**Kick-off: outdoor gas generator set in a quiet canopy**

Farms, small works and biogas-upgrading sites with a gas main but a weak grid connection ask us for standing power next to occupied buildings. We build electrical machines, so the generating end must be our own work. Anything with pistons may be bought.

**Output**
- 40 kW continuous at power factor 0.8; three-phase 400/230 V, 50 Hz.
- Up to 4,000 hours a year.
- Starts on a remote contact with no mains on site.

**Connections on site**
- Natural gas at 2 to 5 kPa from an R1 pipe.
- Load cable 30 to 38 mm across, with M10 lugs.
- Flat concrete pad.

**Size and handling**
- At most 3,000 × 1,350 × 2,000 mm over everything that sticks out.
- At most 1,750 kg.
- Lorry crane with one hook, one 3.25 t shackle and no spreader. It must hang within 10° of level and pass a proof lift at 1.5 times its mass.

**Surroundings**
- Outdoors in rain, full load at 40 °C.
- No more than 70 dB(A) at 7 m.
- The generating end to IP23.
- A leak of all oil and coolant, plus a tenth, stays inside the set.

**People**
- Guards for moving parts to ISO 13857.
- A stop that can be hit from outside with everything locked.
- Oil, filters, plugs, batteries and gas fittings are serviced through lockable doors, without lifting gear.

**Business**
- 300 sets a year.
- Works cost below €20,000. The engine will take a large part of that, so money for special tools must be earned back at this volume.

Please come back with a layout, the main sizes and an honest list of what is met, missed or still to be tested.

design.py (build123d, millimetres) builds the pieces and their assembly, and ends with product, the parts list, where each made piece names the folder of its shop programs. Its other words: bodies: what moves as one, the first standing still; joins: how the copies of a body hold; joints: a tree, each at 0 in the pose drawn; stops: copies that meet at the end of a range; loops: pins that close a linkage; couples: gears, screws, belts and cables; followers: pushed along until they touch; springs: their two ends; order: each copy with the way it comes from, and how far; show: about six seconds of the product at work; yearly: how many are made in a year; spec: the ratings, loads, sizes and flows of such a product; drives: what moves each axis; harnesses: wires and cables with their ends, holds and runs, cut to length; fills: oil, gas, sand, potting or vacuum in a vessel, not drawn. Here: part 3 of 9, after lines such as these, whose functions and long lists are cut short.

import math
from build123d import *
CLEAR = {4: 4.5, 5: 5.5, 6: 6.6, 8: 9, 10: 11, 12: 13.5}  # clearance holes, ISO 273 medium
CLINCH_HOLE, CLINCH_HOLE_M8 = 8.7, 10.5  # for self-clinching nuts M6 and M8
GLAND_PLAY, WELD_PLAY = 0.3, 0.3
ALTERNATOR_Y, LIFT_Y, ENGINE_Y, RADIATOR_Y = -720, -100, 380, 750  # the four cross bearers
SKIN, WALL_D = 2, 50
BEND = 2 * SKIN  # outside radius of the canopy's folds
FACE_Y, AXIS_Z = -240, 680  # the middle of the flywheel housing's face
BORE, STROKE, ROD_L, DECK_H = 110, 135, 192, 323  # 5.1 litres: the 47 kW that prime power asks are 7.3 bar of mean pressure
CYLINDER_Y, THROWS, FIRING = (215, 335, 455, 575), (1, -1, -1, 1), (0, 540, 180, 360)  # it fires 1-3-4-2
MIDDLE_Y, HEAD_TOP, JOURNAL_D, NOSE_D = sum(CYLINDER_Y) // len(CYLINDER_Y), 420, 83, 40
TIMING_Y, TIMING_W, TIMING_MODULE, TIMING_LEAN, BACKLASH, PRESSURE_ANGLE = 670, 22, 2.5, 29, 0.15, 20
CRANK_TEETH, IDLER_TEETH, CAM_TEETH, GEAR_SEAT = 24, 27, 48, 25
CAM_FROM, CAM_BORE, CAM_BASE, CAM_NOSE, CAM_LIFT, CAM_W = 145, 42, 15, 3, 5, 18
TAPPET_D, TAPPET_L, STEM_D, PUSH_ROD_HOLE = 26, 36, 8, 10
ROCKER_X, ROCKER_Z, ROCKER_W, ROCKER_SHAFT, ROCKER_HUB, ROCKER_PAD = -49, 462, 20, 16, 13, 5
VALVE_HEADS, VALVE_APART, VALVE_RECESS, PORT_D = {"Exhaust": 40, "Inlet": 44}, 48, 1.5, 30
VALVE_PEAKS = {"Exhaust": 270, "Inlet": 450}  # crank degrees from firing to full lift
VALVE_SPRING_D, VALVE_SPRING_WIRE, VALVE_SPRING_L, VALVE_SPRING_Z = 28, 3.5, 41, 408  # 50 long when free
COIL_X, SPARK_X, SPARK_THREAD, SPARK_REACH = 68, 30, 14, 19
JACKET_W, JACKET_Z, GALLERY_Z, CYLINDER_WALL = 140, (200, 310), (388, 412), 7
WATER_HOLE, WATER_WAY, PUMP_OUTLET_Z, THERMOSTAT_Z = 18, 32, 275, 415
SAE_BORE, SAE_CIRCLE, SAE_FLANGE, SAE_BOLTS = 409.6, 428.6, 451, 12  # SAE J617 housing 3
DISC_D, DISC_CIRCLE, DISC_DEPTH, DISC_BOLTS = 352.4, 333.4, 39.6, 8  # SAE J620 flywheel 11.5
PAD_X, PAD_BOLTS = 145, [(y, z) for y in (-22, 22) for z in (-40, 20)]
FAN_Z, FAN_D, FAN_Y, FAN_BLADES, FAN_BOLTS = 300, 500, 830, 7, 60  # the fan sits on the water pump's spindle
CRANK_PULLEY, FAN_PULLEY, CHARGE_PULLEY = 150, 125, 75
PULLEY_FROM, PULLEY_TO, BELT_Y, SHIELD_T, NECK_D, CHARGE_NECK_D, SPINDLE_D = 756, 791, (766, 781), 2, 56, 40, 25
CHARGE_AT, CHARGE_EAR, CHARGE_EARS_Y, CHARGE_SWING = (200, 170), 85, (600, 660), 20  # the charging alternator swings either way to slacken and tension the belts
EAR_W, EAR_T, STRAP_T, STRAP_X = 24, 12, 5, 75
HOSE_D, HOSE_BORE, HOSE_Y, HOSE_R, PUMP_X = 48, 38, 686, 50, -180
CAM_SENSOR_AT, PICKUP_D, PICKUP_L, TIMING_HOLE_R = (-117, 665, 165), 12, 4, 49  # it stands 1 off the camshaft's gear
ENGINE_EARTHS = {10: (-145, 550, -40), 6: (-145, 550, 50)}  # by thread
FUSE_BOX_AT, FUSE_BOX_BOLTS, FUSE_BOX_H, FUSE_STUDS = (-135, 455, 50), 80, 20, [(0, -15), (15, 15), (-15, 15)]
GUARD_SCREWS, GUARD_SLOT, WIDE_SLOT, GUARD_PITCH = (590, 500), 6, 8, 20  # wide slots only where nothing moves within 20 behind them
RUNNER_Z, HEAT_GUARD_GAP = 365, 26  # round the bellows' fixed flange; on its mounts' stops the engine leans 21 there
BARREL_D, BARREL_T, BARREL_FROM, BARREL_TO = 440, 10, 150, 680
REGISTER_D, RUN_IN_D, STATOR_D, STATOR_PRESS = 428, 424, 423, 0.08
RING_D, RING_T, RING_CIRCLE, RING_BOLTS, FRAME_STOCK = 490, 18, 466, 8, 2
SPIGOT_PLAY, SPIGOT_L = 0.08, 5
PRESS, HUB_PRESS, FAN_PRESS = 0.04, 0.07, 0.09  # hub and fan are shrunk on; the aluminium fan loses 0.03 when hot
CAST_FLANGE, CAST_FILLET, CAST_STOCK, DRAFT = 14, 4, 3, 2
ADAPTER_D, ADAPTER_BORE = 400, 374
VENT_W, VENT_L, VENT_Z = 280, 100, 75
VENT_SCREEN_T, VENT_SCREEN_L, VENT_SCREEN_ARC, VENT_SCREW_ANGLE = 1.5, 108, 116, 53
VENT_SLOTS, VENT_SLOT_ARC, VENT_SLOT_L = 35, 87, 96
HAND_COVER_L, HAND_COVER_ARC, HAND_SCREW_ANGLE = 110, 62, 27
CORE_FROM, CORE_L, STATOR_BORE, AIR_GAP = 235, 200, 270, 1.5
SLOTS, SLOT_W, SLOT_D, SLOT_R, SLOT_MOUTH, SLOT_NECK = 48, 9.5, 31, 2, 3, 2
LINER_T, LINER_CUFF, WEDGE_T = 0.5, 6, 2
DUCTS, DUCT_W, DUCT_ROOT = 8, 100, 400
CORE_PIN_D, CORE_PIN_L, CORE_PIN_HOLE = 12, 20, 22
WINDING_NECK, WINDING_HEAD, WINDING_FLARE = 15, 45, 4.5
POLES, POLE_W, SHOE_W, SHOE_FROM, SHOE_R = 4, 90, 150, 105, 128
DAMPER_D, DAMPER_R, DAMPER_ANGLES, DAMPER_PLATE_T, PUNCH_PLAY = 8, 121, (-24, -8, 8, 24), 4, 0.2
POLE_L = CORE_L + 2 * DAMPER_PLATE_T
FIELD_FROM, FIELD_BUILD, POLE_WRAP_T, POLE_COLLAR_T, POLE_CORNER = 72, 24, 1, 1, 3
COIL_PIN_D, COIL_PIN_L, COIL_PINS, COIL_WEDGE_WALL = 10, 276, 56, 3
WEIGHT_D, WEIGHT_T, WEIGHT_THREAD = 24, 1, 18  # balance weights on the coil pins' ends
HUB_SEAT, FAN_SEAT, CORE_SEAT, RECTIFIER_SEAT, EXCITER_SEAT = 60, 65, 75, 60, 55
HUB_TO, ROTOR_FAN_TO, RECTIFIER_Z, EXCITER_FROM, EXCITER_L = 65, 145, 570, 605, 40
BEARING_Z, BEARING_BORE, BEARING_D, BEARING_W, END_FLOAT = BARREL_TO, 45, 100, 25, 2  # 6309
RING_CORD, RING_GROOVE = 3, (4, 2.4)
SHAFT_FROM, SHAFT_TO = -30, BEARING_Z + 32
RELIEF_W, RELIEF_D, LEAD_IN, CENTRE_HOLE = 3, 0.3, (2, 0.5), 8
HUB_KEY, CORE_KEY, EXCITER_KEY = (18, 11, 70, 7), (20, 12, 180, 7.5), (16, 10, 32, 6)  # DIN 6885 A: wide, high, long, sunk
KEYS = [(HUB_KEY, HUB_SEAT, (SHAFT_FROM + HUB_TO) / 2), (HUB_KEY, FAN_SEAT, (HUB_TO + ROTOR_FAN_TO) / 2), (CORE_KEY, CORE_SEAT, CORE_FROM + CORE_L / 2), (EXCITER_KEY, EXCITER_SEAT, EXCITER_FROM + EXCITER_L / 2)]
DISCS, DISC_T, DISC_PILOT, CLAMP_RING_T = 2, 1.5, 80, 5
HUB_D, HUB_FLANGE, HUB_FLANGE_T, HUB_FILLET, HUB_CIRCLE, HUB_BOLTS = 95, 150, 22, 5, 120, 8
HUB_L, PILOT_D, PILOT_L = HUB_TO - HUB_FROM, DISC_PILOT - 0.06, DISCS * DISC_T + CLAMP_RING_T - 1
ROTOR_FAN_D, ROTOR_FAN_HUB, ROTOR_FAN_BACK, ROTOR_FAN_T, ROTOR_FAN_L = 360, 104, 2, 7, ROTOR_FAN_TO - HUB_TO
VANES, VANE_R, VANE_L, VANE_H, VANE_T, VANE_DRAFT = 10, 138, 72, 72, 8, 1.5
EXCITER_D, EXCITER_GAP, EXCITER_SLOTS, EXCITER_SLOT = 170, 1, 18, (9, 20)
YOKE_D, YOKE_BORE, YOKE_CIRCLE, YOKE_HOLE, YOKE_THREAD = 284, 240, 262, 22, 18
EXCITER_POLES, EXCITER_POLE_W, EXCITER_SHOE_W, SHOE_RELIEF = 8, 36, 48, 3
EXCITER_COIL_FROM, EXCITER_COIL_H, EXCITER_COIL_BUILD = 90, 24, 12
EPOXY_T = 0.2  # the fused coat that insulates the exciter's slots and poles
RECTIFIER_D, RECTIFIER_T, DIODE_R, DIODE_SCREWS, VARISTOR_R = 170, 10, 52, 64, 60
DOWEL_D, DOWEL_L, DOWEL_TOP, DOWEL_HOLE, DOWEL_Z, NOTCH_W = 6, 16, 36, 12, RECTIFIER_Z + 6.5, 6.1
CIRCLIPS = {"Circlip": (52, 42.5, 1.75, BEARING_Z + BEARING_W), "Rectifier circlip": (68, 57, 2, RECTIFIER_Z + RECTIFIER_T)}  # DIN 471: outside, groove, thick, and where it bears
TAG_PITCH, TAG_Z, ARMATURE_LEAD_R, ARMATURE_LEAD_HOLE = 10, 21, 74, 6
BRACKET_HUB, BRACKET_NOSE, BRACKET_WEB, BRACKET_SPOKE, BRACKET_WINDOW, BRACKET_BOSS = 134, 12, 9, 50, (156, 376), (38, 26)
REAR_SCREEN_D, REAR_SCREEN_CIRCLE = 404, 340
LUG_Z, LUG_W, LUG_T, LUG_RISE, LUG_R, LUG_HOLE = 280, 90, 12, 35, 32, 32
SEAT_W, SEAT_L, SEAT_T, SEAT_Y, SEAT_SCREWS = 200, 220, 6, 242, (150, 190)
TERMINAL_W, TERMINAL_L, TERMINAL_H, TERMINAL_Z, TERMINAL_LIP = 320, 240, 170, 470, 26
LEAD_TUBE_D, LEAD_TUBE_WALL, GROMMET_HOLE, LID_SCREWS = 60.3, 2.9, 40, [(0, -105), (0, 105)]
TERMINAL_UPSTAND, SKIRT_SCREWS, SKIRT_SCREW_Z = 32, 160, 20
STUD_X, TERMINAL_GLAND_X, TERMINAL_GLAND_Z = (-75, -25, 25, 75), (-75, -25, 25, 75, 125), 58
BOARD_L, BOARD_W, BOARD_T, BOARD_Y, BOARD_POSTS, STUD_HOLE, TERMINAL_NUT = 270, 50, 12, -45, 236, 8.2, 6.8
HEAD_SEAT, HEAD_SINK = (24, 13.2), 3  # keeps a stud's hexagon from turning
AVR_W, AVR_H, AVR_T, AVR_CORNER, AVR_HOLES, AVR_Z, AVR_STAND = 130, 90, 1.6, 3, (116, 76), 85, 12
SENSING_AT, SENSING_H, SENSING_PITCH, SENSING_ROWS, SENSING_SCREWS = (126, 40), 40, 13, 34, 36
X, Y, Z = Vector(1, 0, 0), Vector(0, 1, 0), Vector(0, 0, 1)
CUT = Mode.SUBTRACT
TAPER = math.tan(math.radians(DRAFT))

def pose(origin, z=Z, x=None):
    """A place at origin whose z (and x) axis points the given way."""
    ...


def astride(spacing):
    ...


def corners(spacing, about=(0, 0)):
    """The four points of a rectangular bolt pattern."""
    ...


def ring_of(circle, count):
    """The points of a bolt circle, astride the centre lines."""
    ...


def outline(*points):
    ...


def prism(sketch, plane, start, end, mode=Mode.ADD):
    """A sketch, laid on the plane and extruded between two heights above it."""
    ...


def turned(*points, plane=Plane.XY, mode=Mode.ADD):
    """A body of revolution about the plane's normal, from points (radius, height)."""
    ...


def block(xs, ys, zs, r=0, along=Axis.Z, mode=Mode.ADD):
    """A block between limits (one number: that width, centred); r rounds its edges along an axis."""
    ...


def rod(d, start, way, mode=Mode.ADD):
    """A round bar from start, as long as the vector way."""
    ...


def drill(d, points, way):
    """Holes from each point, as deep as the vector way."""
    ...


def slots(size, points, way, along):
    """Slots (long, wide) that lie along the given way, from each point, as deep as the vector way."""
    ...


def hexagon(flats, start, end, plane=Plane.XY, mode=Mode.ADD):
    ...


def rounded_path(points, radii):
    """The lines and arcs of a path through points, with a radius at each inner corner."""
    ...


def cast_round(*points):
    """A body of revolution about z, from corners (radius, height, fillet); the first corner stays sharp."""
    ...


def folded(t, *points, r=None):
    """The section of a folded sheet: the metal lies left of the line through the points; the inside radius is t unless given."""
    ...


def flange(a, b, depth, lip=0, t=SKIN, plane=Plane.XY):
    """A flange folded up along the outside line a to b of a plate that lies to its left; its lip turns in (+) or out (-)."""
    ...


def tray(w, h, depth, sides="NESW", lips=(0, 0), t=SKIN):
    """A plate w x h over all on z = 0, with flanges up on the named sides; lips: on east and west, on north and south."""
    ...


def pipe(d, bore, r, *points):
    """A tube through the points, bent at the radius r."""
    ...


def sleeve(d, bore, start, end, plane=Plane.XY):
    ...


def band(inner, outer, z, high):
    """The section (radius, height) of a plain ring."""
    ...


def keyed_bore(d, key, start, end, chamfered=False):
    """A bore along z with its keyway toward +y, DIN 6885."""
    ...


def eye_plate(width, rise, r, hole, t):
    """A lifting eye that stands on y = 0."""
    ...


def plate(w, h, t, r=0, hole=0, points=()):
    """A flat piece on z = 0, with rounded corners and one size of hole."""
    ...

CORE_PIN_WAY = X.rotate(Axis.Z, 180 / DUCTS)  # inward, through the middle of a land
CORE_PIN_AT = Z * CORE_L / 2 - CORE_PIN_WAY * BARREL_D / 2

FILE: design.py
def make_alternator_lug():
    return eye_plate(LUG_W, LUG_RISE, LUG_R, LUG_HOLE, LUG_T)


def make_terminal_box_seat():
    """A channel that stands on the barrel with its legs; built on its back."""
    legs = SEAT_Y - math.sqrt((BARREL_D / 2) ** 2 - (SEAT_W / 2 - SEAT_T) ** 2)
    with BuildPart() as seat:
        tray(SEAT_W, SEAT_L, legs, "EW", t=SEAT_T)
        drill(LEAD_TUBE_D + WELD_PLAY, [(0, 0)], Z * SEAT_T)
        drill(6, corners(SEAT_SCREWS), Z * SEAT_T)
    return seat.part


SLOT_FROM = STATOR_BORE / 2 + SLOT_NECK


def slot_shape(inner, wide, deep, r):
    """A slot along +x with a rounded bottom."""
    slot = outline((inner, -wide / 2), (inner + deep, -wide / 2), (inner + deep, wide / 2), (inner, wide / 2))
    return slot.fillet_2d(r, slot.vertices().group_by(Axis.X)[-1]) if r else slot


def make_stator_core(stock=0):
    """Half-closed slots inside; cooling ducts between the lands that bear in the barrel. A pin holds it against a short circuit's torque."""
    slot = slot_shape(SLOT_FROM, SLOT_W, SLOT_D, SLOT_R)
    with BuildPart() as core:
        with BuildSketch():
            Circle((STATOR_D + STATOR_PRESS) / 2 + stock)
            with PolarLocations(STATOR_D / 2, DUCTS):
                Rectangle(DUCT_W / 2, DUCT_W, mode=CUT)
            Circle(DUCT_ROOT / 2)
            Circle(STATOR_BORE / 2, mode=CUT)
            with PolarLocations(0, SLOTS):
                add(slot, mode=CUT)
            with PolarLocations(SLOT_FROM, SLOTS):
                Rectangle(4 * SLOT_NECK, SLOT_MOUTH, mode=CUT)
        extrude(amount=CORE_L)
        if not stock:
            drill(CORE_PIN_D, [CORE_PIN_AT], CORE_PIN_WAY * CORE_PIN_HOLE)
    return core.part


def make_slot_liner():
    """A trough of aramid paper that stands out of the core at both ends; origin at the slot's bottom."""
    half, leg = SLOT_W / 2, WEDGE_T - SLOT_D
    with BuildPart() as liner:
        prism(folded(LINER_T, (leg, -half), (0, -half), (0, half), (leg, half), r=SLOT_R - LINER_T), Plane.XY, -LINER_CUFF, CORE_L + LINER_CUFF)
    return liner.part


def make_slot_wedge():
    with BuildPart() as wedge:
        block((0, WEDGE_T), SLOT_W - 0.1, (-LINER_CUFF, CORE_L + LINER_CUFF))
    return wedge.part


def slot_winding(slot, slots, length, neck, head, flare=0.5):
    """The conductors in the slots, with a ring of end turns beyond each end of the core."""
    inner, outer = slot.bounding_box().min.X, slot.bounding_box().max.X
    with BuildPart() as winding:
        with BuildSketch(Plane.XY.offset(-neck)):
            with PolarLocations(0, slots):
                add(slot)
        extrude(amount=length + 2 * neck)
        for start in (-neck - head, length + neck):
            sleeve(2 * (outer + flare), 2 * inner + 1, start, start + head)
        fillet(winding.edges().group_by(Axis.Z)[0] + winding.edges().group_by(Axis.Z)[-1], round((outer - inner) / 3.5))
    return winding.part


def make_stator_winding():
    """Three phases in star, two-thirds pitch."""
    lined = slot_shape(SLOT_FROM + WEDGE_T, SLOT_W - 2 * LINER_T, SLOT_D - WEDGE_T - LINER_T, SLOT_R - LINER_T)
    return slot_winding(lined, SLOTS, CORE_L, WINDING_NECK, WINDING_HEAD, WINDING_FLARE)


# The shaft's steps from each end up to its collar: diameter, length, and whether it is a ground seat
COLLAR_D, COLLAR_TO = CORE_SEAT + 10, CORE_FROM + CORE_L + 15
DRIVE_STEPS = [(HUB_SEAT + HUB_PRESS, HUB_TO - SHAFT_FROM, True), (FAN_SEAT + FAN_PRESS, ROTOR_FAN_L, True), (CORE_SEAT - 3, CORE_FROM - ROTOR_FAN_TO, False), (CORE_SEAT + PRESS, CORE_L, True)]
REAR_STEPS = [(BEARING_BORE + 0.01, SHAFT_TO - BEARING_Z, True), (EXCITER_SEAT - 2, BEARING_Z - EXCITER_FROM - EXCITER_L, False), (EXCITER_SEAT + PRESS, EXCITER_L, True),
              (RECTIFIER_SEAT + PRESS, EXCITER_FROM - RECTIFIER_Z, True), (RECTIFIER_SEAT + 8, RECTIFIER_Z - COLLAR_TO, False)]
CENTRE_DEPTH = CENTRE_HOLE / 2 / math.tan(math.radians(30))  # DIN 332


def stepped(steps, stock=0):
    """The line (radius, distance from the end) of a stepped shaft: each step has a lead-in, and a finished seat ends in a relief."""
    (long, deep), line, start = LEAD_IN, [], 0
    for d, length, ground in steps:
        r, end = d / 2 + stock * ground, start + length
        line += [(d / 2 - deep, start), (r, start + long * (1 + stock * ground / deep))]
        line += [(r, end - RELIEF_W), (r - RELIEF_D, end - RELIEF_W), (r - RELIEF_D, end)] if ground and not stock else [(r, end)]
        start = end
    return [*line, (COLLAR_D / 2 - deep, start), (COLLAR_D / 2, start + deep)]


def make_rotor_shaft():
    centre = [(0, CENTRE_DEPTH), (CENTRE_HOLE / 2, 0)]
    with BuildPart() as shaft:
        turned(*[(r, SHAFT_FROM + s) for r, s in centre + stepped(DRIVE_STEPS)], *[(r, SHAFT_TO - s) for r, s in centre + stepped(REAR_STEPS)][::-1])
        for outside, groove, thick, z in CIRCLIPS.values():
            turned(*band(groove / 2, outside / 2, z, thick + 0.1), mode=CUT)
        drill(DOWEL_D, [(0, COLLAR_D / 2, DOWEL_Z)], -Y * ((COLLAR_D - RECTIFIER_SEAT) / 2 + DOWEL_HOLE))
        for (wide, high, long, sunk), seat, z in KEYS:
            with BuildSketch(Plane((0, seat / 2 - sunk, z), x_dir=Z, z_dir=Y)):
                SlotOverall(long, wide)
            extrude(amount=high, mode=CUT)
    return shaft.part


def pole_cross(length):
    """Four salient poles in one outline, pierced for damper bars and coil pins; the air gap widens toward the shoes' tips."""
    crown = STATOR_BORE / 2 - AIR_GAP
    with BuildSketch(mode=Mode.PRIVATE) as pole:
        with Locations(((SHOE_FROM + STATOR_BORE / 2) / 2, 0)):
            Rectangle(STATOR_BORE / 2 - SHOE_FROM, SHOE_W)
        with Locations((SHOE_FROM / 2, 0)):
            Rectangle(SHOE_FROM, POLE_W)
        with Locations((crown - SHOE_R, 0)):
            Circle(SHOE_R, mode=Mode.INTERSECT)
            with Locations([(X * DAMPER_R).rotate(Axis.Z, angle) for angle in DAMPER_ANGLES]):
                Circle((DAMPER_D + PUNCH_PLAY) / 2, mode=CUT)
        with Locations([(SHOE_FROM + COIL_PIN_D / 2, y) for y in astride(COIL_PINS)]):
            Circle((COIL_PIN_D + PUNCH_PLAY) / 2, mode=CUT)
    with BuildSketch() as cross:
        with PolarLocations(0, POLES):
            add(pole.sketch)
        fillet(cross.vertices().sort_by_distance((0, 0))[:POLES], 8)
    prism(cross.sketch, Plane.XY, 0, length)


def make_rotor_core(stock=0):
    with BuildPart() as core:
        pole_cross(CORE_L)
        keyed_bore(CORE_SEAT - 2 * stock, CORE_KEY, 0, CORE_L)
    return core.part


def make_damper_plate():
    """Joins the damper bars of all poles at one end of the core."""
    with BuildPart() as end:
        pole_cross(DAMPER_PLATE_T)
        Hole(COLLAR_D / 2 + 2.5)
    return end.part


def round_bar(d, length):
    with BuildPart() as bar:
        Cylinder(d / 2, length)
    return bar.part


def make_damper_bar():
    return round_bar(DAMPER_D, POLE_L + DAMPER_PLATE_T)


def make_coil_pin():
    """Runs through a pole's shoe and holds the coil's end turns down. The eight tapped ends on each side of the core are the rotor's two balancing planes."""
    with BuildPart() as pin:
        add(round_bar(COIL_PIN_D, COIL_PIN_L))
        for s in (-1, 1):
            drill(5, [Z * s * COIL_PIN_L / 2], Z * -s * WEIGHT_THREAD)
    return pin.part


def make_balance_weight():
    """Picked from 1 to 8 thick, at 380 g mm a millimetre; those of a rotor without scatter are drawn."""
    with BuildPart() as weight:
        sleeve(WEIGHT_D, CLEAR[5], 0, WEIGHT_T)
    return weight.part


def pole_coil(wide, long, build, high, over=0):
    """A coil round a pole that points along z, wound over a layer of insulation; the machine's axis lies along x."""
    with BuildPart() as coil:
        with BuildSketch():
            for grown, mode in ((over + build, Mode.ADD), (over, CUT)):
                RectangleRounded(long + 2 * (POLE_CORNER + grown), wide + 2 * grown, POLE_CORNER + grown, mode=mode)
        extrude(amount=high)
    return coil.part


def make_pole_wrap():
    return pole_coil(POLE_W, POLE_L, POLE_WRAP_T, SHOE_FROM - FIELD_FROM)


def make_pole_collar():
    """Two of these halves lie between a coil and its shoe."""
    with BuildPart() as collar:
        add(pole_coil(POLE_W, POLE_L, FIELD_BUILD, POLE_COLLAR_T, POLE_WRAP_T))
        split(bisect_by=Plane.YZ)
    return collar.part


def make_field_coil():
    return pole_coil(POLE_W, POLE_L, FIELD_BUILD, SHOE_FROM - POLE_COLLAR_T - FIELD_FROM, POLE_WRAP_T)


def coil_wedge_section():
    side, tip = POLE_W / 2 + POLE_WRAP_T + FIELD_BUILD, SHOE_W / 2 + 2
    near, far, ridge = side + COIL_WEDGE_WALL, SHOE_FROM - COIL_WEDGE_WALL, tip - COIL_WEDGE_WALL / 2
    return ([(FIELD_FROM, side), (SHOE_FROM, side), (SHOE_FROM, tip), (tip, SHOE_FROM), (side, SHOE_FROM), (side, FIELD_FROM)],
            [(near, near), (far, near), (far, ridge), (ridge, far), (near, far)])


def make_coil_wedge():
    """Slides in under two shoes and props their coils against each other; air passes through it."""
    outside, hollow = coil_wedge_section()
    with BuildPart() as wedge:
        with BuildSketch():
            Polygon(*outside, align=None)
            Polygon(*hollow, align=None, mode=CUT)
        extrude(amount=CORE_L)
    return wedge.part


def make_coupling_hub():
    pilot, rim, neck = PILOT_D / 2, HUB_FLANGE / 2, HUB_D / 2
    with BuildPart() as hub:
        turned((0, -PILOT_L), (pilot - 1, -PILOT_L), (pilot, 1 - PILOT_L), (pilot, 0), (rim - 1, 0), (rim, 1), (rim, HUB_FLANGE_T - 1), (rim - 1, HUB_FLANGE_T),
               (neck, HUB_FLANGE_T), (neck, HUB_L - 1), (neck - 1, HUB_L), (0, HUB_L))
        fillet(hub.edges().filter_by(GeomType.CIRCLE).filter_by_position(Axis.Z, HUB_FLANGE_T - 0.1, HUB_FLANGE_T + 0.1).sort_by(SortBy.RADIUS)[0], HUB_FILLET)
        keyed_bore(HUB_SEAT, HUB_KEY, -PILOT_L, HUB_L, chamfered=True)
        drill(12, ring_of(HUB_CIRCLE, HUB_BOLTS), Z * HUB_FLANGE_T)
    return hub.part


def make_coupling_disc(stock=0):
    """SAE 11.5 disc: the flywheel's recess centres it."""
    with BuildPart() as disc:
        sleeve(DISC_D - SPIGOT_PLAY + 2 * stock, DISC_PILOT - 2 * stock, 0, DISC_T)
        drill(CLEAR[10], ring_of(DISC_CIRCLE, DISC_BOLTS), Z * DISC_T)
        drill(CLEAR[12], ring_of(HUB_CIRCLE, HUB_BOLTS), Z * DISC_T)
    return disc.part


def make_disc_clamp_ring():
    with BuildPart() as ring:
        sleeve(HUB_FLANGE, DISC_PILOT + 0.5, 0, CLAMP_RING_T)
        drill(CLEAR[12], ring_of(HUB_CIRCLE, HUB_BOLTS), Z * CLAMP_RING_T)
    return ring.part


def rotor_fan_core():
    """The line (radius, height) of the cored hole."""
    bore, top = FAN_SEAT / 2 - 2 * CAST_STOCK, ROTOR_FAN_L + CAST_STOCK
    return (bore + 1, -CAST_STOCK), (bore, ROTOR_FAN_BACK), (bore + (top - ROTOR_FAN_BACK) * TAPER, top)


def rotor_fan_casting():
    """It parts at the back of its plate."""
    hub, rim, (low, middle, high) = ROTOR_FAN_HUB / 2, ROTOR_FAN_D / 2 + CAST_STOCK, rotor_fan_core()
    back, face, top = ROTOR_FAN_BACK, ROTOR_FAN_BACK + ROTOR_FAN_T, high[1]
    with BuildPart() as casting:
        cast_round(middle, (*low, 0), (hub - 3, -CAST_STOCK, 0), (hub + 2, back, CAST_FILLET), (rim, back, 0), (rim - ROTOR_FAN_T * TAPER, face, 1),
                   (hub, face, 2 * CAST_FILLET), (hub - (top - face) * TAPER, top, 2), (*high, 0))
        with BuildSketch(Plane.XY.offset(face)):
            with PolarLocations(VANE_R, VANES, 180 / VANES):
                SlotOverall(VANE_L, VANE_T)
        extrude(amount=VANE_H, taper=VANE_DRAFT)
        floor = casting.faces().filter_by(Plane.XY).filter_by_position(Axis.Z, face - 0.1, face + 0.1)[0]
        fillet([edge for wire in floor.inner_wires() if len(wire.edges()) > 1 for edge in wire.edges()], CAST_FILLET)
    return casting.part


def rotor_fan_facings():
    """The rings that the lathe takes off the hub's ends and the rim."""
    inner, outer, cut = FAN_SEAT / 2 - 3 * CAST_STOCK, ROTOR_FAN_HUB / 2 + CAST_STOCK, 3 * CAST_STOCK
    return [band(inner, outer, 0, -cut), band(inner, outer, ROTOR_FAN_L, cut), band(ROTOR_FAN_D / 2, ROTOR_FAN_D / 2 + cut, 0, 2 * ROTOR_FAN_T)]


def make_rotor_fan():
    """Radial vanes on a back plate draw air through the machine and throw it out of the adapter."""
    with BuildPart() as fan:
        add(rotor_fan_casting())
        for ring in rotor_fan_facings():
            turned(*ring, mode=CUT)
        keyed_bore(FAN_SEAT, HUB_KEY, 0, ROTOR_FAN_L, chamfered=True)
    return fan.part


def make_exciter_rotor_core(stock=0):
    wide, deep = EXCITER_SLOT
    with BuildPart() as core:
        with BuildSketch():
            Circle(EXCITER_D / 2)
            with PolarLocations(EXCITER_D / 2 - SLOT_NECK - deep / 2, EXCITER_SLOTS):
                Rectangle(deep, wide, mode=CUT)
            with PolarLocations(EXCITER_D / 2 - SLOT_NECK, EXCITER_SLOTS):
                Rectangle(4 * SLOT_NECK, SLOT_MOUTH, mode=CUT)
        extrude(amount=EXCITER_L)
        keyed_bore(EXCITER_SEAT - 2 * stock, EXCITER_KEY, 0, EXCITER_L)
    return core.part


def make_exciter_rotor_winding():
    """Wound into epoxy-coated slots, and set solid with resin."""
    wide, deep = (size - 2 * EPOXY_T for size in EXCITER_SLOT)
    return slot_winding(slot_shape(EXCITER_D / 2 - SLOT_NECK - EPOXY_T - deep, wide, deep, 0), EXCITER_SLOTS, EXCITER_L, WINDING_NECK / 5, WINDING_HEAD / 3)


def make_exciter_stator_core(stock=0):
    """Solid carbon steel: its flux is steady, and it keeps the magnetism from which the voltage builds up"""
    with BuildPart() as core:
        with BuildSketch():
            Circle((YOKE_D - SPIGOT_PLAY) / 2 + stock)
            Circle(YOKE_BORE / 2, mode=CUT)
            with PolarLocations((YOKE_BORE + EXCITER_D) / 4, EXCITER_POLES):
                Rectangle((YOKE_BORE - EXCITER_D) / 2 + 10, EXCITER_POLE_W)
            with PolarLocations(EXCITER_COIL_FROM - 5, EXCITER_POLES):  # shoes, which keep the coils off the rotor
                Rectangle(10, EXCITER_SHOE_W)
            with PolarLocations(EXCITER_COIL_FROM, EXCITER_POLES):  # reliefs for the coils' corners, as a torch cuts no sharp ones
                with Locations([(0, y) for y in astride(EXCITER_POLE_W + SHOE_RELIEF)]):
                    Circle(SHOE_RELIEF / 2, mode=CUT)
            Circle(EXCITER_D / 2 + EXCITER_GAP - stock, mode=CUT)
        extrude(amount=EXCITER_L)
        drill(CLEAR[6], ring_of(YOKE_CIRCLE, 4), Z * EXCITER_L)
    return core.part


def make_exciter_field_coil():
    """Wound over its pole's epoxy coat."""
    return pole_coil(EXCITER_POLE_W, EXCITER_L, EXCITER_COIL_BUILD, EXCITER_COIL_H, EPOXY_T)


RECTIFIER_SCREWS = corners((2 * DIODE_R, DIODE_SCREWS)) + [(0, -VARISTOR_R), (0, VARISTOR_R)]
ARMATURE_LEADS = [(s * ARMATURE_LEAD_R, k * TAG_PITCH) for s in (-1, 1) for k in (-1, 0, 1)]


def make_rectifier_disc():
    """A dowel in the shaft drives it by its notch, and a circlip keeps it against the shoulder."""
    with BuildPart() as disc:
        sleeve(RECTIFIER_D, RECTIFIER_SEAT, 0, RECTIFIER_T)
        with BuildSketch():
            with Locations((0, DOWEL_TOP / 2)):
                SlotCenterToCenter(DOWEL_TOP, NOTCH_W, 90)
        extrude(amount=RECTIFIER_T, mode=CUT)
        drill(5, RECTIFIER_SCREWS, Z * RECTIFIER_T)
        drill(ARMATURE_LEAD_HOLE, ARMATURE_LEADS, Z * RECTIFIER_T)
    return disc.part


def make_diode_block():
    """Half a bridge: three tags take the phases, and the two outer ones are its common pole."""
    with BuildPart() as diodes:
        block(22, DIODE_SCREWS + 14, (0, 6), 4)
        block(22, 5 * TAG_PITCH, (6, 16), 2)
        with GridLocations(0, TAG_PITCH, 1, 5):
            block(6, 0.8, (16, TAG_Z + 3))
        drill(CLEAR[5], [(0, -DIODE_SCREWS / 2), (0, DIODE_SCREWS / 2)], Z * 6)
    return diodes.part


def make_varistor():
    with BuildPart() as varistor:
        sleeve(32, CLEAR[5], 0, 6)
    return varistor.part


VENT_SCREWS = [Rot(0, 0, side + s * VENT_SCREW_ANGLE) * pose((ADAPTER_D / 2, 0, VENT_Z), X) for side in (0, 180) for s in (-1, 1)]

def adapter_casting():
    """It parts behind its rear flange; a ring core forms waist and windows."""
    inner, outer, parting = ADAPTER_BORE / 2, ADAPTER_D / 2, BARREL_FROM - CAST_FLANGE - CAST_STOCK
    front, rear, neck = -SPIGOT_L - CAST_STOCK, BARREL_FROM + SPIGOT_L + CAST_STOCK, CAST_FLANGE + CAST_STOCK
    small, large = SAE_FLANGE / 2 + CAST_STOCK, RING_D / 2 + CAST_STOCK
    with BuildPart() as casting:
        cast_round((inner, parting), (inner + (parting - front) * TAPER, front, 2), (SAE_BORE / 2 + CAST_STOCK, front, 2), (SAE_BORE / 2 + 8, -CAST_STOCK, CAST_FILLET),
                   (small - 1, -CAST_STOCK, 2), (small, neck, 0), (outer, neck, CAST_FILLET), (outer, parting, CAST_FILLET), (large, parting, 0),
                   (large - 1, rear - SPIGOT_L, 2), (REGISTER_D / 2 + 8, rear - SPIGOT_L, CAST_FILLET), (REGISTER_D / 2 + CAST_STOCK, rear, 2), (inner + 14, rear, 2))
        with Locations((0, 0, VENT_Z)):
            block(RING_D, VENT_W, VENT_L, 15, Axis.X, CUT)
    return casting.part


def spigot_facing(spigot, rim, face, out):
    """The ring (radius, height) that the lathe takes off a cast flange: the spigot's end, its seat with a lead-in, the face and the rim."""
    r, far, beyond = (spigot - SPIGOT_PLAY) / 2, rim / 2 + 4 * CAST_STOCK, SPIGOT_L + 2 * CAST_STOCK
    line = [(r - 25, SPIGOT_L), (r - 1, SPIGOT_L), (r, SPIGOT_L - 1), (r, 0), (rim / 2 - 1, 0), (rim / 2, -1), (rim / 2, -CAST_FLANGE - CAST_STOCK - 1)]
    return [(r, face + out * z) for r, z in [*line, (far, line[-1][1]), (far, beyond), (line[0][0], beyond)]]


ADAPTER_FACINGS = [spigot_facing(SAE_BORE, SAE_FLANGE, 0, -1), band(ADAPTER_D / 2 + CAST_FILLET, RING_D / 2, CAST_FLANGE, 2 * CAST_STOCK),
                   spigot_facing(REGISTER_D, RING_D, BARREL_FROM, 1), band(BARREL_D / 2, RING_D / 2 + 2 * CAST_STOCK, BARREL_FROM - CAST_FLANGE, -2 * CAST_STOCK)]
ADAPTER_BOLTS = {1: [(x, y, 0) for x, y in ring_of(SAE_CIRCLE, SAE_BOLTS)], -1: [(x, y, BARREL_FROM) for x, y in ring_of(RING_CIRCLE, RING_BOLTS)]}  # by the way that they are drilled


def make_flywheel_adapter():
    """Joins the barrel to the SAE 3 housing; the cooling air leaves by its two windows."""
    with BuildPart() as adapter:
        add(adapter_casting())
        for ring in ADAPTER_FACINGS:
            turned(*ring, mode=CUT)
        for way, points in ADAPTER_BOLTS.items():
            drill(CLEAR[10], points, Z * way * CAST_FLANGE)
        with Locations(*VENT_SCREWS):
            rod(6, (0, 0, 1), -Z * (ADAPTER_D - ADAPTER_BORE), CUT)
    return adapter.part


def rolled_cover(r, length, arc, screw_angle):
    """A sheet that is rolled to the radius r, with a screw hole near each end."""
    with BuildSketch(Plane.XZ.rotated((0, 0, -arc / 2)), mode=Mode.PRIVATE) as section:
        with Locations((r + VENT_SCREEN_T / 2, 0)):
            Rectangle(VENT_SCREEN_T, length)
    revolve(section.sketch, Axis.Z, arc)
    with PolarLocations(r, 2, -screw_angle, 2 * screw_angle, endpoint=True):
        rod(CLEAR[6], (-5, 0, 0), X * 10, CUT)


def make_adapter_screen():
    """Rolled to the adapter, over one window."""
    with BuildPart() as screen:
        rolled_cover(ADAPTER_D / 2, VENT_SCREEN_L, VENT_SCREEN_ARC, VENT_SCREW_ANGLE)
        with PolarLocations(ADAPTER_D / 2, VENT_SLOTS, -VENT_SLOT_ARC / 2, VENT_SLOT_ARC, endpoint=True):
            Box(10, GUARD_SLOT, VENT_SLOT_L, mode=CUT)
    return screen.part


def make_diode_cover():
    """Closes the hand hole by which diodes and varistors are tested and changed."""
    with BuildPart() as cover:
        rolled_cover(BARREL_D / 2, HAND_COVER_L, HAND_COVER_ARC, HAND_SCREW_ANGLE)
    return cover.part


YOKE_SEAT, BEARING_SEAT, SHAFT_POCKET = EXCITER_FROM + EXCITER_L - BARREL_TO, BEARING_W + END_FLOAT, SHAFT_TO - BARREL_TO + 4


def bracket_casting():
    """It parts at the inner face of its web."""
    hub, ring, rim, bore = BRACKET_HUB / 2, REGISTER_D / 2, RING_D / 2 + CAST_STOCK, BEARING_D / 2 - CAST_STOCK
    web, nose, lip, back, top = -CAST_STOCK, -BRACKET_NOSE - CAST_STOCK, -SPIGOT_L - CAST_STOCK, CAST_FLANGE + CAST_STOCK, SHAFT_POCKET + 8
    boss_r, (boss_l, boss_w) = YOKE_CIRCLE / 2 + 5, BRACKET_BOSS
    with BuildPart() as casting:
        cast_round((0, SHAFT_POCKET - CAST_STOCK), (bore - 9, SHAFT_POCKET - CAST_STOCK, CAST_FILLET), (bore - 2, BEARING_SEAT - CAST_STOCK, CAST_FILLET), (bore, nose, 2),
                   (hub - 1, nose, 2), (hub, web, 0), (ring - 20, web, CAST_FILLET), (ring - 15, lip, 2), (ring + CAST_STOCK, lip, 2), (ring + 8, web, CAST_FILLET),
                   (rim, web, 0), (rim - 1, back, 2), (ring + 4, back, 2), (ring - 4, BRACKET_WEB, CAST_FILLET), (hub, BRACKET_WEB, CAST_FILLET), (hub - 4, top, 12), (0, top, 0))
        with BuildSketch(Plane.XY.offset(web)):  # ribs
            with PolarLocations((hub + boss_r) / 2 - 5, 4, 45):
                Rectangle(boss_r - hub, 12)
        extrude(amount=BRACKET_NOSE + web - 1, dir=-Z, taper=DRAFT)
        with BuildSketch(Plane.XY.offset(web)):  # posts for the exciter's stator
            with PolarLocations(boss_r, 4, 45):
                SlotOverall(boss_l, boss_w)
        extrude(amount=SPIGOT_L - YOKE_SEAT + web, dir=-Z, taper=DRAFT)
        floor = casting.faces().filter_by(Plane.XY).filter_by_position(Axis.Z, web - 0.1, web + 0.1).sort_by(SortBy.AREA)[-1]
        fillet(floor.inner_wires()[0].edges(), CAST_FILLET)
        with BuildSketch(Plane.XY.offset(web)) as windows:
            Circle(BRACKET_WINDOW[1] / 2)
            Circle(BRACKET_WINDOW[0] / 2, mode=CUT)
            for angle in (45, -45):
                Rectangle(RING_D, BRACKET_SPOKE, rotation=angle, mode=CUT)
            fillet([v for v in windows.vertices() if abs(v.Y) > 1], 12)
        extrude(amount=BRACKET_WEB - web, taper=-DRAFT, mode=CUT)
    return casting.part


def bracket_facings():
    """The rings that the lathe takes off: spigot and face, the rim's back, the posts' register, and the groove whose O-ring keeps the bearing from creeping."""
    wide, deep = RING_GROOVE
    return [spigot_facing(REGISTER_D, RING_D, 0, -1), band(REGISTER_D / 2 - 4, RING_D / 2 + 1, CAST_FLANGE, 3 * CAST_STOCK),
            band(YOKE_BORE / 2 - 10, YOKE_D / 2, YOKE_SEAT, -2 * SPIGOT_L), band(BEARING_D / 2 - 1, BEARING_D / 2 + deep, (BEARING_W - wide) / 2, wide)]


def bracket_bore():
    """The line (radius, height) from the hub's face through the bearing's seat to the shaft's pocket."""
    seat, pocket = BEARING_D / 2 + 0.01, BEARING_D / 2 - 6
    return [(BRACKET_HUB / 2 + 1, -BRACKET_NOSE - 2 * CAST_STOCK), (BRACKET_HUB / 2 + 1, -BRACKET_NOSE), (seat + 1.5, -BRACKET_NOSE), (seat, 5 - BRACKET_NOSE),
            (seat, BEARING_SEAT), (pocket, BEARING_SEAT), (pocket, SHAFT_POCKET)]


def make_bearing_bracket():
    """Closes the barrel: four spokes carry the bearing and the exciter's stator. z = 0 is the barrel's end."""
    bore = bracket_bore()
    with BuildPart() as bracket:
        add(bracket_casting())
        for ring in ([(0, bore[0][1]), *bore, (0, SHAFT_POCKET)], *bracket_facings()):
            turned(*ring, mode=CUT)
        drill(CLEAR[10], ring_of(RING_CIRCLE, RING_BOLTS), Z * CAST_FLANGE)
        drill(6, [(x, y, YOKE_SEAT) for x, y in ring_of(YOKE_CIRCLE, 4)], Z * YOKE_HOLE)
        drill(6, [(x, y, BRACKET_WEB) for x, y in ring_of(REAR_SCREEN_CIRCLE, 4)], -Z * CAST_FLANGE)
    return bracket.part


def make_inlet_screen():
    """Slots over each window of the bearing bracket."""
    inner, outer = BRACKET_WINDOW[0] / 2, BRACKET_WINDOW[1] / 2
    with BuildPart() as screen:
        with BuildSketch():
            Circle(REAR_SCREEN_D / 2)
            Circle(BRACKET_HUB / 2 + CAST_FILLET + 1, mode=CUT)
            for r in range(int(inner) + 10, int(outer) - 5, 12):
                half = min(r - BRACKET_SPOKE / math.sqrt(2), math.sqrt(outer ** 2 - r ** 2))
                with PolarLocations(r, 4):
                    Rectangle(WIDE_SLOT, round(2 * half), mode=CUT)
        extrude(amount=VENT_SCREEN_T)
        drill(CLEAR[6], ring_of(REAR_SCREEN_CIRCLE, 4), Z * VENT_SCREEN_T)
    return screen.part


SENSING_HOLES = [(SENSING_AT[0] + x, SENSING_AT[1]) for x in astride(SENSING_SCREWS)]


def make_terminal_box():
    """Floor and both ends, with an upstand for each of the lid's skirts; the cables leave toward -y, the regulator hangs on the other end."""
    with BuildPart() as box:
        tray(TERMINAL_W - 2 * BEND, TERMINAL_L, TERMINAL_H, "NS", (0, TERMINAL_LIP))
        for s in (-1, 1):
            flange((s * TERMINAL_W / 2, s * (BEND - TERMINAL_L / 2)), (s * TERMINAL_W / 2, s * (TERMINAL_L / 2 - BEND)), TERMINAL_UPSTAND)
            block(TERMINAL_W - 2, (s * (TERMINAL_L / 2 - SKIN), s * TERMINAL_L / 2), (BEND + 1, TERMINAL_H - BEND - 1))
        drill(CLINCH_HOLE, [(-TERMINAL_W / 2, y, SKIRT_SCREW_Z) for y in astride(SKIRT_SCREWS)], X * TERMINAL_W)
        drill(GROMMET_HOLE, [(0, 0)], Z * SKIN)
        drill(CLEAR[4], SENSING_HOLES, Z * SKIN)
        drill(CLEAR[6], corners(SEAT_SCREWS) + [(s * BOARD_POSTS / 2, BOARD_Y) for s in (-1, 1)], Z * SKIN)
        drill(CLINCH_HOLE, [(x, y, TERMINAL_H) for x, y in LID_SCREWS], -Z * SKIN)
        drill(20 + GLAND_PLAY, [(x, -TERMINAL_L / 2, TERMINAL_GLAND_Z) for x in TERMINAL_GLAND_X], Y * SKIN)
        drill(CLEAR[4], [(x, TERMINAL_L / 2, z) for x, z in corners(AVR_HOLES, (0, AVR_Z))], -Y * SKIN)
    return box.part


def make_terminal_box_lid():
    """Top and both sides; each skirt is screwed to the box's upstand, so that it can't ring at the engine's 50 Hz."""
    wide = TERMINAL_W + 2 * SKIN
    with BuildPart() as lid:
        tray(wide, TERMINAL_L, TERMINAL_H + SKIN, "EW")
        drill(CLEAR[6], LID_SCREWS, Z * SKIN)
        slots((CLEAR[6] + 3, CLEAR[6]), [(-wide / 2, y, TERMINAL_H + SKIN - SKIRT_SCREW_Z) for y in astride(SKIRT_SCREWS)], X * wide, Z)
    return lid.part


def make_terminal_board():
    with BuildPart() as board:
        block(BOARD_L, BOARD_W, (0, BOARD_T))
        drill(STUD_HOLE, [(x, 0) for x in STUD_X], Z * BOARD_T)
        slots(HEAD_SEAT, [(x, 0) for x in STUD_X], Z * HEAD_SINK, X)
        drill(CLEAR[6], [(x, 0) for x in astride(BOARD_POSTS)], Z * BOARD_T)
    return board.part


def make_lead_grommet():
    with BuildPart() as grommet:
        for start in (0, -SKIN - 2.2):
            rod(GROMMET_HOLE + 8, (0, 0, start), Z * 2.2)
        fillet(grommet.edges(), 0.8)
        rod(GROMMET_HOLE, (0, 0, 0), -Z * SKIN)
        Hole(GROMMET_HOLE / 2 - 4)
    return grommet.part


def make_voltage_regulator_board():
    return plate(AVR_W, AVR_H, AVR_T, AVR_CORNER, 4.3, corners(AVR_HOLES))


# ======== Gas engine, bought complete: origin in the middle of the flywheel housing's face, y toward the fan
# Its oil pump, oil ways, piston rings, lifting eyes and the water pump's impeller are left out

ALONG_Y = Plane((0, 0, 0), x_dir=X, z_dir=Y)
LEG_Y = ENGINE_Y - FACE_Y
LOOM_SIDE = X.rotate(Axis.Y, -35)  # where the loom runs along barrel and flywheel housing
ENGINE_TIES = {  # the loom's tie bases: what each is screwed into, where, its upright and the loom's way
    "housing": [("Flywheel housing", LOOM_SIDE * 216 + Y * 55, LOOM_SIDE, Y)],
    "right": [("Engine block", (115, y, 140), Vector(3, 0, 2).normalized(), Y) for y in (190, 300, 420, 505)],
    "riser": [("Engine block", (95, 155, 280), X, Z)],
    "head": [("Cylinder head", (87, y + 30, HEAD_TOP), Z, Y) for y in CYLINDER_Y],
    "rear": [("Engine block", (x, 125, 250), -Y, -X) for x in (50, -50)],
    "left": [("Engine block", (-115, y, 140), Vector(-3, 0, 2).normalized(), Y) for y in (240, 380, 510)]}


def tie_holes(piece):
    return [(at, -up * 13) for lane in ENGINE_TIES.values() for on, at, up, _ in lane if on == piece]


def drill_tie_holes(piece):
    for at, way in tie_holes(piece):
        drill(6, [at], way)


def spade_tab(root, way):
    with Locations(pose(root, way, X)):
        block(6.3, 0.8, (0, 8))


FUSE_BOX_HOLES = [Vector(FUSE_BOX_AT) + Y * y for y in astride(FUSE_BOX_BOLTS)]
TIMING_LINE = Z.rotate(Axis.Y, -TIMING_LEAN)
IDLER_AT = TIMING_LINE * TIMING_MODULE * (CRANK_TEETH + IDLER_TEETH) / 2
CAM_AT = IDLER_AT + TIMING_LINE * TIMING_MODULE * (IDLER_TEETH + CAM_TEETH) / 2
ROCKER_ARM, VALVE_TIP = ROCKER_X - CAM_AT.X, ROCKER_Z - ROCKER_PAD
VALVES = [(kind, y + off, fires + VALVE_PEAKS[kind]) for y, fires in zip(CYLINDER_Y, FIRING) for kind, off in zip(VALVE_HEADS, astride(VALVE_APART))]
SPARK_PLUGS = [pose((SPARK_X, y, DECK_H + 3), (COIL_X - SPARK_X, 0, HEAD_TOP - DECK_H - 3), Y) for y in CYLINDER_Y]
WATER_HOLES = [(ROCKER_X, (a + b) / 2, JACKET_Z[1]) for a, b in zip(CYLINDER_Y, CYLINDER_Y[1:])]


def water_jacket():
    """From the bottom hose by the suction pipe and the pump round the cylinders, and up through the deck."""
    pipe(HOSE_BORE, WATER_WAY, HOSE_R, (PUMP_X, HOSE_Y, 20), (PUMP_X, HOSE_Y, FAN_Z), (-30, HOSE_Y, FAN_Z))
    block((PUMP_X + WATER_WAY / 2 + 1, -145), (HOSE_Y - 6, HOSE_Y + 6), (80, 110))  # the pipe's stay
    rod(WATER_WAY, (0, HOSE_Y, FAN_Z), -X * 60, CUT)
    rod(90, (0, 668, FAN_Z), Y * 36, CUT)
    rod(HOSE_BORE, (0, 668, PUMP_OUTLET_Z), -Y * 30, CUT)
    rod(SPINDLE_D + 0.05, (0, HOSE_Y, FAN_Z), Y * (PULLEY_FROM - HOSE_Y), CUT)
    with BuildSketch(mode=Mode.PRIVATE) as jacket:
        with Locations((0, MIDDLE_Y)):
            RectangleRounded(JACKET_W, CYLINDER_Y[-1] - CYLINDER_Y[0] + JACKET_W, 30)
        with Locations([(0, y) for y in CYLINDER_Y]):
            Circle(BORE / 2 + CYLINDER_WALL, mode=CUT)
    prism(jacket.sketch, Plane.XY, *JACKET_Z, CUT)
    drill(WATER_HOLE, WATER_HOLES, Z * (DECK_H - JACKET_Z[1]))


def valve_gear_rooms():
    """The timing case's hollow with the idler's pin, the camshaft's tunnel, and the bores of tappets and push rods."""
    block((-144, 94), (TIMING_Y - 1, TIMING_Y + TIMING_W + 3), (-64, 224), 44, Axis.Y, CUT)
    rod(GEAR_SEAT - 0.05, IDLER_AT + Y * (TIMING_Y - 1), Y * (TIMING_W + 4))
    rod(CAM_BORE, CAM_AT + Y * TIMING_Y, -Y * (TIMING_Y - CAM_FROM + 0.2), CUT)
    lobes = [CAM_AT + Y * y for _, y, _ in VALVES]
    drill(TAPPET_D + 0.05, lobes, Z * (CAM_BASE + CAM_LIFT + TAPPET_L + 1))
    drill(PUSH_ROD_HOLE, lobes, Z * DECK_H)
    drill(PICKUP_D, [CAM_SENSOR_AT], Y * PICKUP_L)


def pulley_neck(d, pulley_d, z=0):
    """What passes through the fan guard stands still, and its shield keeps fingers from the pulley."""
    end = Vector(0, PULLEY_FROM - SHIELD_T, z)
    rod(d, end, Y * (700 - end.Y))
    rod(pulley_d + 10, end, -Y * SHIELD_T)


def bolt_head(at, way):
    """The head of one of the engine's own M10 bolts."""
    hexagon(16, 0, 6.4, Plane(at, z_dir=way))


STRAP_AT = Vector(STRAP_X, CHARGE_EARS_Y[1] + EAR_T, CHARGE_AT[1] + CHARGE_EAR)


def make_engine_block():
    with BuildPart() as engine:
        prism(outline((-135, -70), (135, -70), (135, 110), (95, 170), (95, DECK_H), (-95, DECK_H), (-95, 170), (-135, 110)), Plane.XZ, -665, -125)
        block((-150, 100), (665, 700), (-70, 230), 50, Axis.Y)  # timing gear case
        block(2 * PAD_X, (LEG_Y - 40, LEG_Y + 40), (-60, 40))  # pads for the legs
        for y in CYLINDER_Y[:-1]:
            block(286, (y + 54, y + 66), (-70, 110))  # ribs
            rod(40, (-98, y + 60, 250), X * 196)  # core plugs
        block((135, 143), (355, 445), (70, 100))  # the oil filter's pad
        rod(110, (0, 665, FAN_Z), Y * 44)  # water pump
        pulley_neck(NECK_D, FAN_PULLEY, FAN_Z)
        pulley_neck(NECK_D, CRANK_PULLEY)
        with Locations((CHARGE_AT[0], 0, CHARGE_AT[1] - CHARGE_EAR)):  # the charging alternator's pivot
            block((120 - CHARGE_AT[0], EAR_W / 2), CHARGE_EARS_Y, EAR_W, 10, Axis.Y)
            rod(10.2, (0, CHARGE_EARS_Y[0], 0), Y * (CHARGE_EARS_Y[1] - CHARGE_EARS_Y[0]), CUT)
        rod(EAR_W, STRAP_AT, -Y * EAR_T)
        for y in CYLINDER_Y:
            block(236, (y - 47, y + 47), (-70, 114), mode=CUT)
            rod(BORE, (0, y, 0), Z * DECK_H, CUT)
        rod(JOURNAL_D + 0.1, (0, 0, 0), Y * TIMING_Y, CUT)  # main bearings
        rod(NOSE_D + 0.1, (0, TIMING_Y, 0), Y * (PULLEY_FROM - TIMING_Y), CUT)
        valve_gear_rooms()
        water_jacket()
        for s in (-1, 1):
            drill(12, [(s * PAD_X, LEG_Y + y, z) for y, z in PAD_BOLTS], -X * s * 24)
        for d, at in ENGINE_EARTHS.items():
            rod(2 * d + 6, at, X * 10)
            drill(d, [at], X * 23)
        drill(6, FUSE_BOX_HOLES, X * 13)
        drill_tie_holes("Engine block")
    return engine.part


def make_flywheel_housing():
    with BuildPart() as housing:
        turned((SAE_BORE / 2, 0), (SAE_FLANGE / 2, 0), (SAE_FLANGE / 2, 30), (216, 36), (216, 112), (200, 125), (60, 125), (60, 108), (SAE_BORE / 2, 108), plane=ALONG_Y)
        rod(110, (-205, 108, 40), Y * 17)  # the starter's seat
        drill(10, [(x, 0, z) for x, z in ring_of(SAE_CIRCLE, SAE_BOLTS)], Y * 24)
        drill_tie_holes("Flywheel housing")
    return housing.part


def valve_port(kind, y):
    """Seat, port, guide and spring pocket of one valve; exhaust leaves to the left, and the mixture comes from the right."""
    seat, side = VALVE_HEADS[kind] / 2 + 1, 1 if kind == "Inlet" else -1
    way = [(0, y, DECK_H), (0, y, RUNNER_Z), *[(side * x, y + VALVE_APART / 2, RUNNER_Z) for x in (60, 100)]]
    with Locations((0, y, DECK_H + VALVE_RECESS)):
        turned((0, -VALVE_RECESS), (seat, -VALVE_RECESS), (seat, 0.5), (0, seat + 0.5), mode=CUT)
    with BuildSketch(Plane((0, y, DECK_H)), mode=Mode.PRIVATE) as section:
        Circle(PORT_D / 2)
    sweep(section.sketch, Wire(rounded_path(way, (PORT_D, PORT_D))), mode=CUT)
    rod(STEM_D + 0.05, (0, y, DECK_H), Z * (HEAD_TOP - DECK_H), CUT)
    rod(VALVE_SPRING_D + 3, (0, y, VALVE_SPRING_Z), Z * VALVE_SPRING_L, CUT)
    rod(PUSH_ROD_HOLE, (CAM_AT.X, y, DECK_H), Z * (HEAD_TOP - DECK_H), CUT)


def make_cylinder_head():
    """Cross-flow, with a water gallery that leads to the thermostat, and the rocker shaft on its pedestals."""
    with BuildPart() as head:
        block(190, (140, 660), (DECK_H, HEAD_TOP), 12)
        block(70, (660, 710), (365, HEAD_TOP), 10)  # thermostat housing
        rod(HOSE_BORE, (0, HOSE_Y, HEAD_TOP), Z * 70)
        rod(WATER_WAY, (0, HOSE_Y, 380), Z * 110, CUT)
        block((-64, -20), (152, 652), GALLERY_Z, 8, mode=CUT)
        block((-30, 12), (624, 652), GALLERY_Z, mode=CUT)
        block(24, (652, HOSE_Y), GALLERY_Z, mode=CUT)
        drill(WATER_HOLE, WATER_HOLES, Z * 90)
        for kind, y, _ in VALVES:
            valve_port(kind, y)
        with Locations(SPARK_PLUGS):
            rod(SPARK_THREAD, (0, 0, -10), Z * 40, CUT)
            rod(21, (0, 0, SPARK_REACH), Z * 100, CUT)
        with Locations([(ROCKER_X, y) for y in CYLINDER_Y]):
            block(2 * ROCKER_HUB, VALVE_APART - ROCKER_W - 0.2, (HEAD_TOP, ROCKER_Z + ROCKER_HUB), 4)
        rod(ROCKER_SHAFT, (ROCKER_X, 170, ROCKER_Z), Y * 450)
        drill_tie_holes("Cylinder head")
    return head.part


def make_rocker_cover():
    with BuildPart() as cover:
        block((-92, 45), (150, 640), (HEAD_TOP, 495), 20)
        fillet(cover.edges().group_by(Axis.Z)[-1], 15)
        block((-87, 40), (155, 635), (HEAD_TOP, 484), 16, mode=CUT)
        rod(50, (-20, 580, 495), Z * 22)  # oil filler cap
    return cover.part


def make_timing_gear(teeth, bore):
    """Involute spur teeth; the first points along x."""
    pitch, pressure = TIMING_MODULE * teeth / 2, math.radians(PRESSURE_ANGLE)
    base, tip, root = pitch * math.cos(pressure), pitch + TIMING_MODULE, pitch - 1.25 * TIMING_MODULE
    half = (math.pi * TIMING_MODULE - BACKLASH) / (4 * pitch) + math.tan(pressure) - pressure
    rolls = [k / 4 * math.sqrt((tip / base) ** 2 - 1) for k in range(5)]
    flank = [(X * base * math.hypot(1, roll)).rotate(Axis.Z, math.degrees(half - roll + math.atan(roll))) for roll in rolls]
    with BuildSketch() as tooth:
        with BuildLine():
            Polyline((root - 2, 0), flank[0] * ((root - 2) / flank[0].X), flank[0])
            Spline(*flank)
            Line(flank[-1], (flank[-1].X, 0))
            mirror(about=Plane.XZ)
        make_face()
    with BuildPart() as gear:
        with BuildSketch():
            Circle(root)
            with PolarLocations(0, teeth):
                add(tooth.sketch)
            Circle(bore / 2, mode=CUT)
        extrude(amount=TIMING_W)
    return gear.part


def make_camshaft_gear():
    """Its timing hole passes the sensor once in two turns of the crank."""
    with BuildPart() as gear:
        add(make_timing_gear(CAM_TEETH, GEAR_SEAT))
        drill(8, [(TIMING_HOLE_R, 0)], Z * TIMING_W)
    return gear.part


def make_camshaft():
    """Five journals and eight lobes; the valves open and shut at the dead centres."""
    nose = CAM_BASE + CAM_LIFT - CAM_NOSE
    flanks = [X.rotate(Axis.Z, s * math.degrees(math.acos((CAM_BASE - CAM_NOSE) / nose))) for s in (-1, 1)]
    with BuildSketch() as lobe:
        Circle(CAM_BASE)
        Polygon(flanks[0] * CAM_BASE, *[X * nose + way * CAM_NOSE for way in flanks], flanks[1] * CAM_BASE, align=None)
        with Locations((nose, 0)):
            Circle(CAM_NOSE)
    with BuildPart() as shaft:
        rod(GEAR_SEAT, (0, CAM_FROM, 0), Y * (TIMING_Y + TIMING_W - CAM_FROM))
        for y in range(CAM_FROM, TIMING_Y, CYLINDER_Y[1] - CYLINDER_Y[0]):
            rod(CAM_BORE - 0.08, (0, y, 0), Y * 20)
        for _, y, peak in VALVES:
            prism(Rot(0, 0, 90 - peak / 2) * lobe.sketch, Plane.XZ.offset(-y), *astride(CAM_W))
    return shaft.part


def make_push_rod():
    """With its flat tappet, whose face is the origin."""
    with BuildPart() as lifter:
        rod(TAPPET_D, (0, 0, 0), Z * TAPPET_L)
        rod(STEM_D, (0, 0, 0), Z * (VALVE_TIP - CAM_AT.Z - CAM_BASE))
    return lifter.part


def make_rocker_arm():
    with BuildPart() as arm:
        with BuildSketch(Plane.XZ):
            Circle(ROCKER_HUB)
            Polygon((-ROCKER_ARM, 0), (0, -4), (-ROCKER_X, 0), (-ROCKER_X, ROCKER_PAD - 1), (0, ROCKER_HUB - 1), (-ROCKER_ARM, ROCKER_PAD - 1), align=None)
            with Locations((-ROCKER_ARM, 0), (-ROCKER_X, 0)):
                Circle(ROCKER_PAD)
            Circle(ROCKER_SHAFT / 2 + 0.025, mode=CUT)
        extrude(amount=ROCKER_W / 2, both=True)
    return arm.part


def make_valve(kind):
    """With its spring retainer; origin in the middle of its face."""
    face, head, stem = DECK_H + VALVE_RECESS, VALVE_HEADS[kind] / 2, STEM_D / 2
    with BuildPart() as valve:
        turned((0, 0), (head, 0), (head, 1.5), (head - 2.5, 4), (stem, 10), (stem, VALVE_TIP - face), (0, VALVE_TIP - face))
        rod(VALVE_SPRING_D, (0, 0, VALVE_SPRING_Z + VALVE_SPRING_L - face), Z * 4)
    return valve.part


def make_valve_spring():
    with BuildPart() as spring:
        sleeve(VALVE_SPRING_D, VALVE_SPRING_D - 2 * VALVE_SPRING_WIRE, 0, VALVE_SPRING_L)
    return spring.part


def make_spark_plug():
    with BuildPart() as plug:
        turned((0, 0), (SPARK_THREAD / 2, 0), (SPARK_THREAD / 2, SPARK_REACH), (10, SPARK_REACH), (10, 30), (5.5, 30), (5.5, 80), (3, 80), (3, 95), (0, 95))
        hexagon(16, 30, 40)
    return plug.part
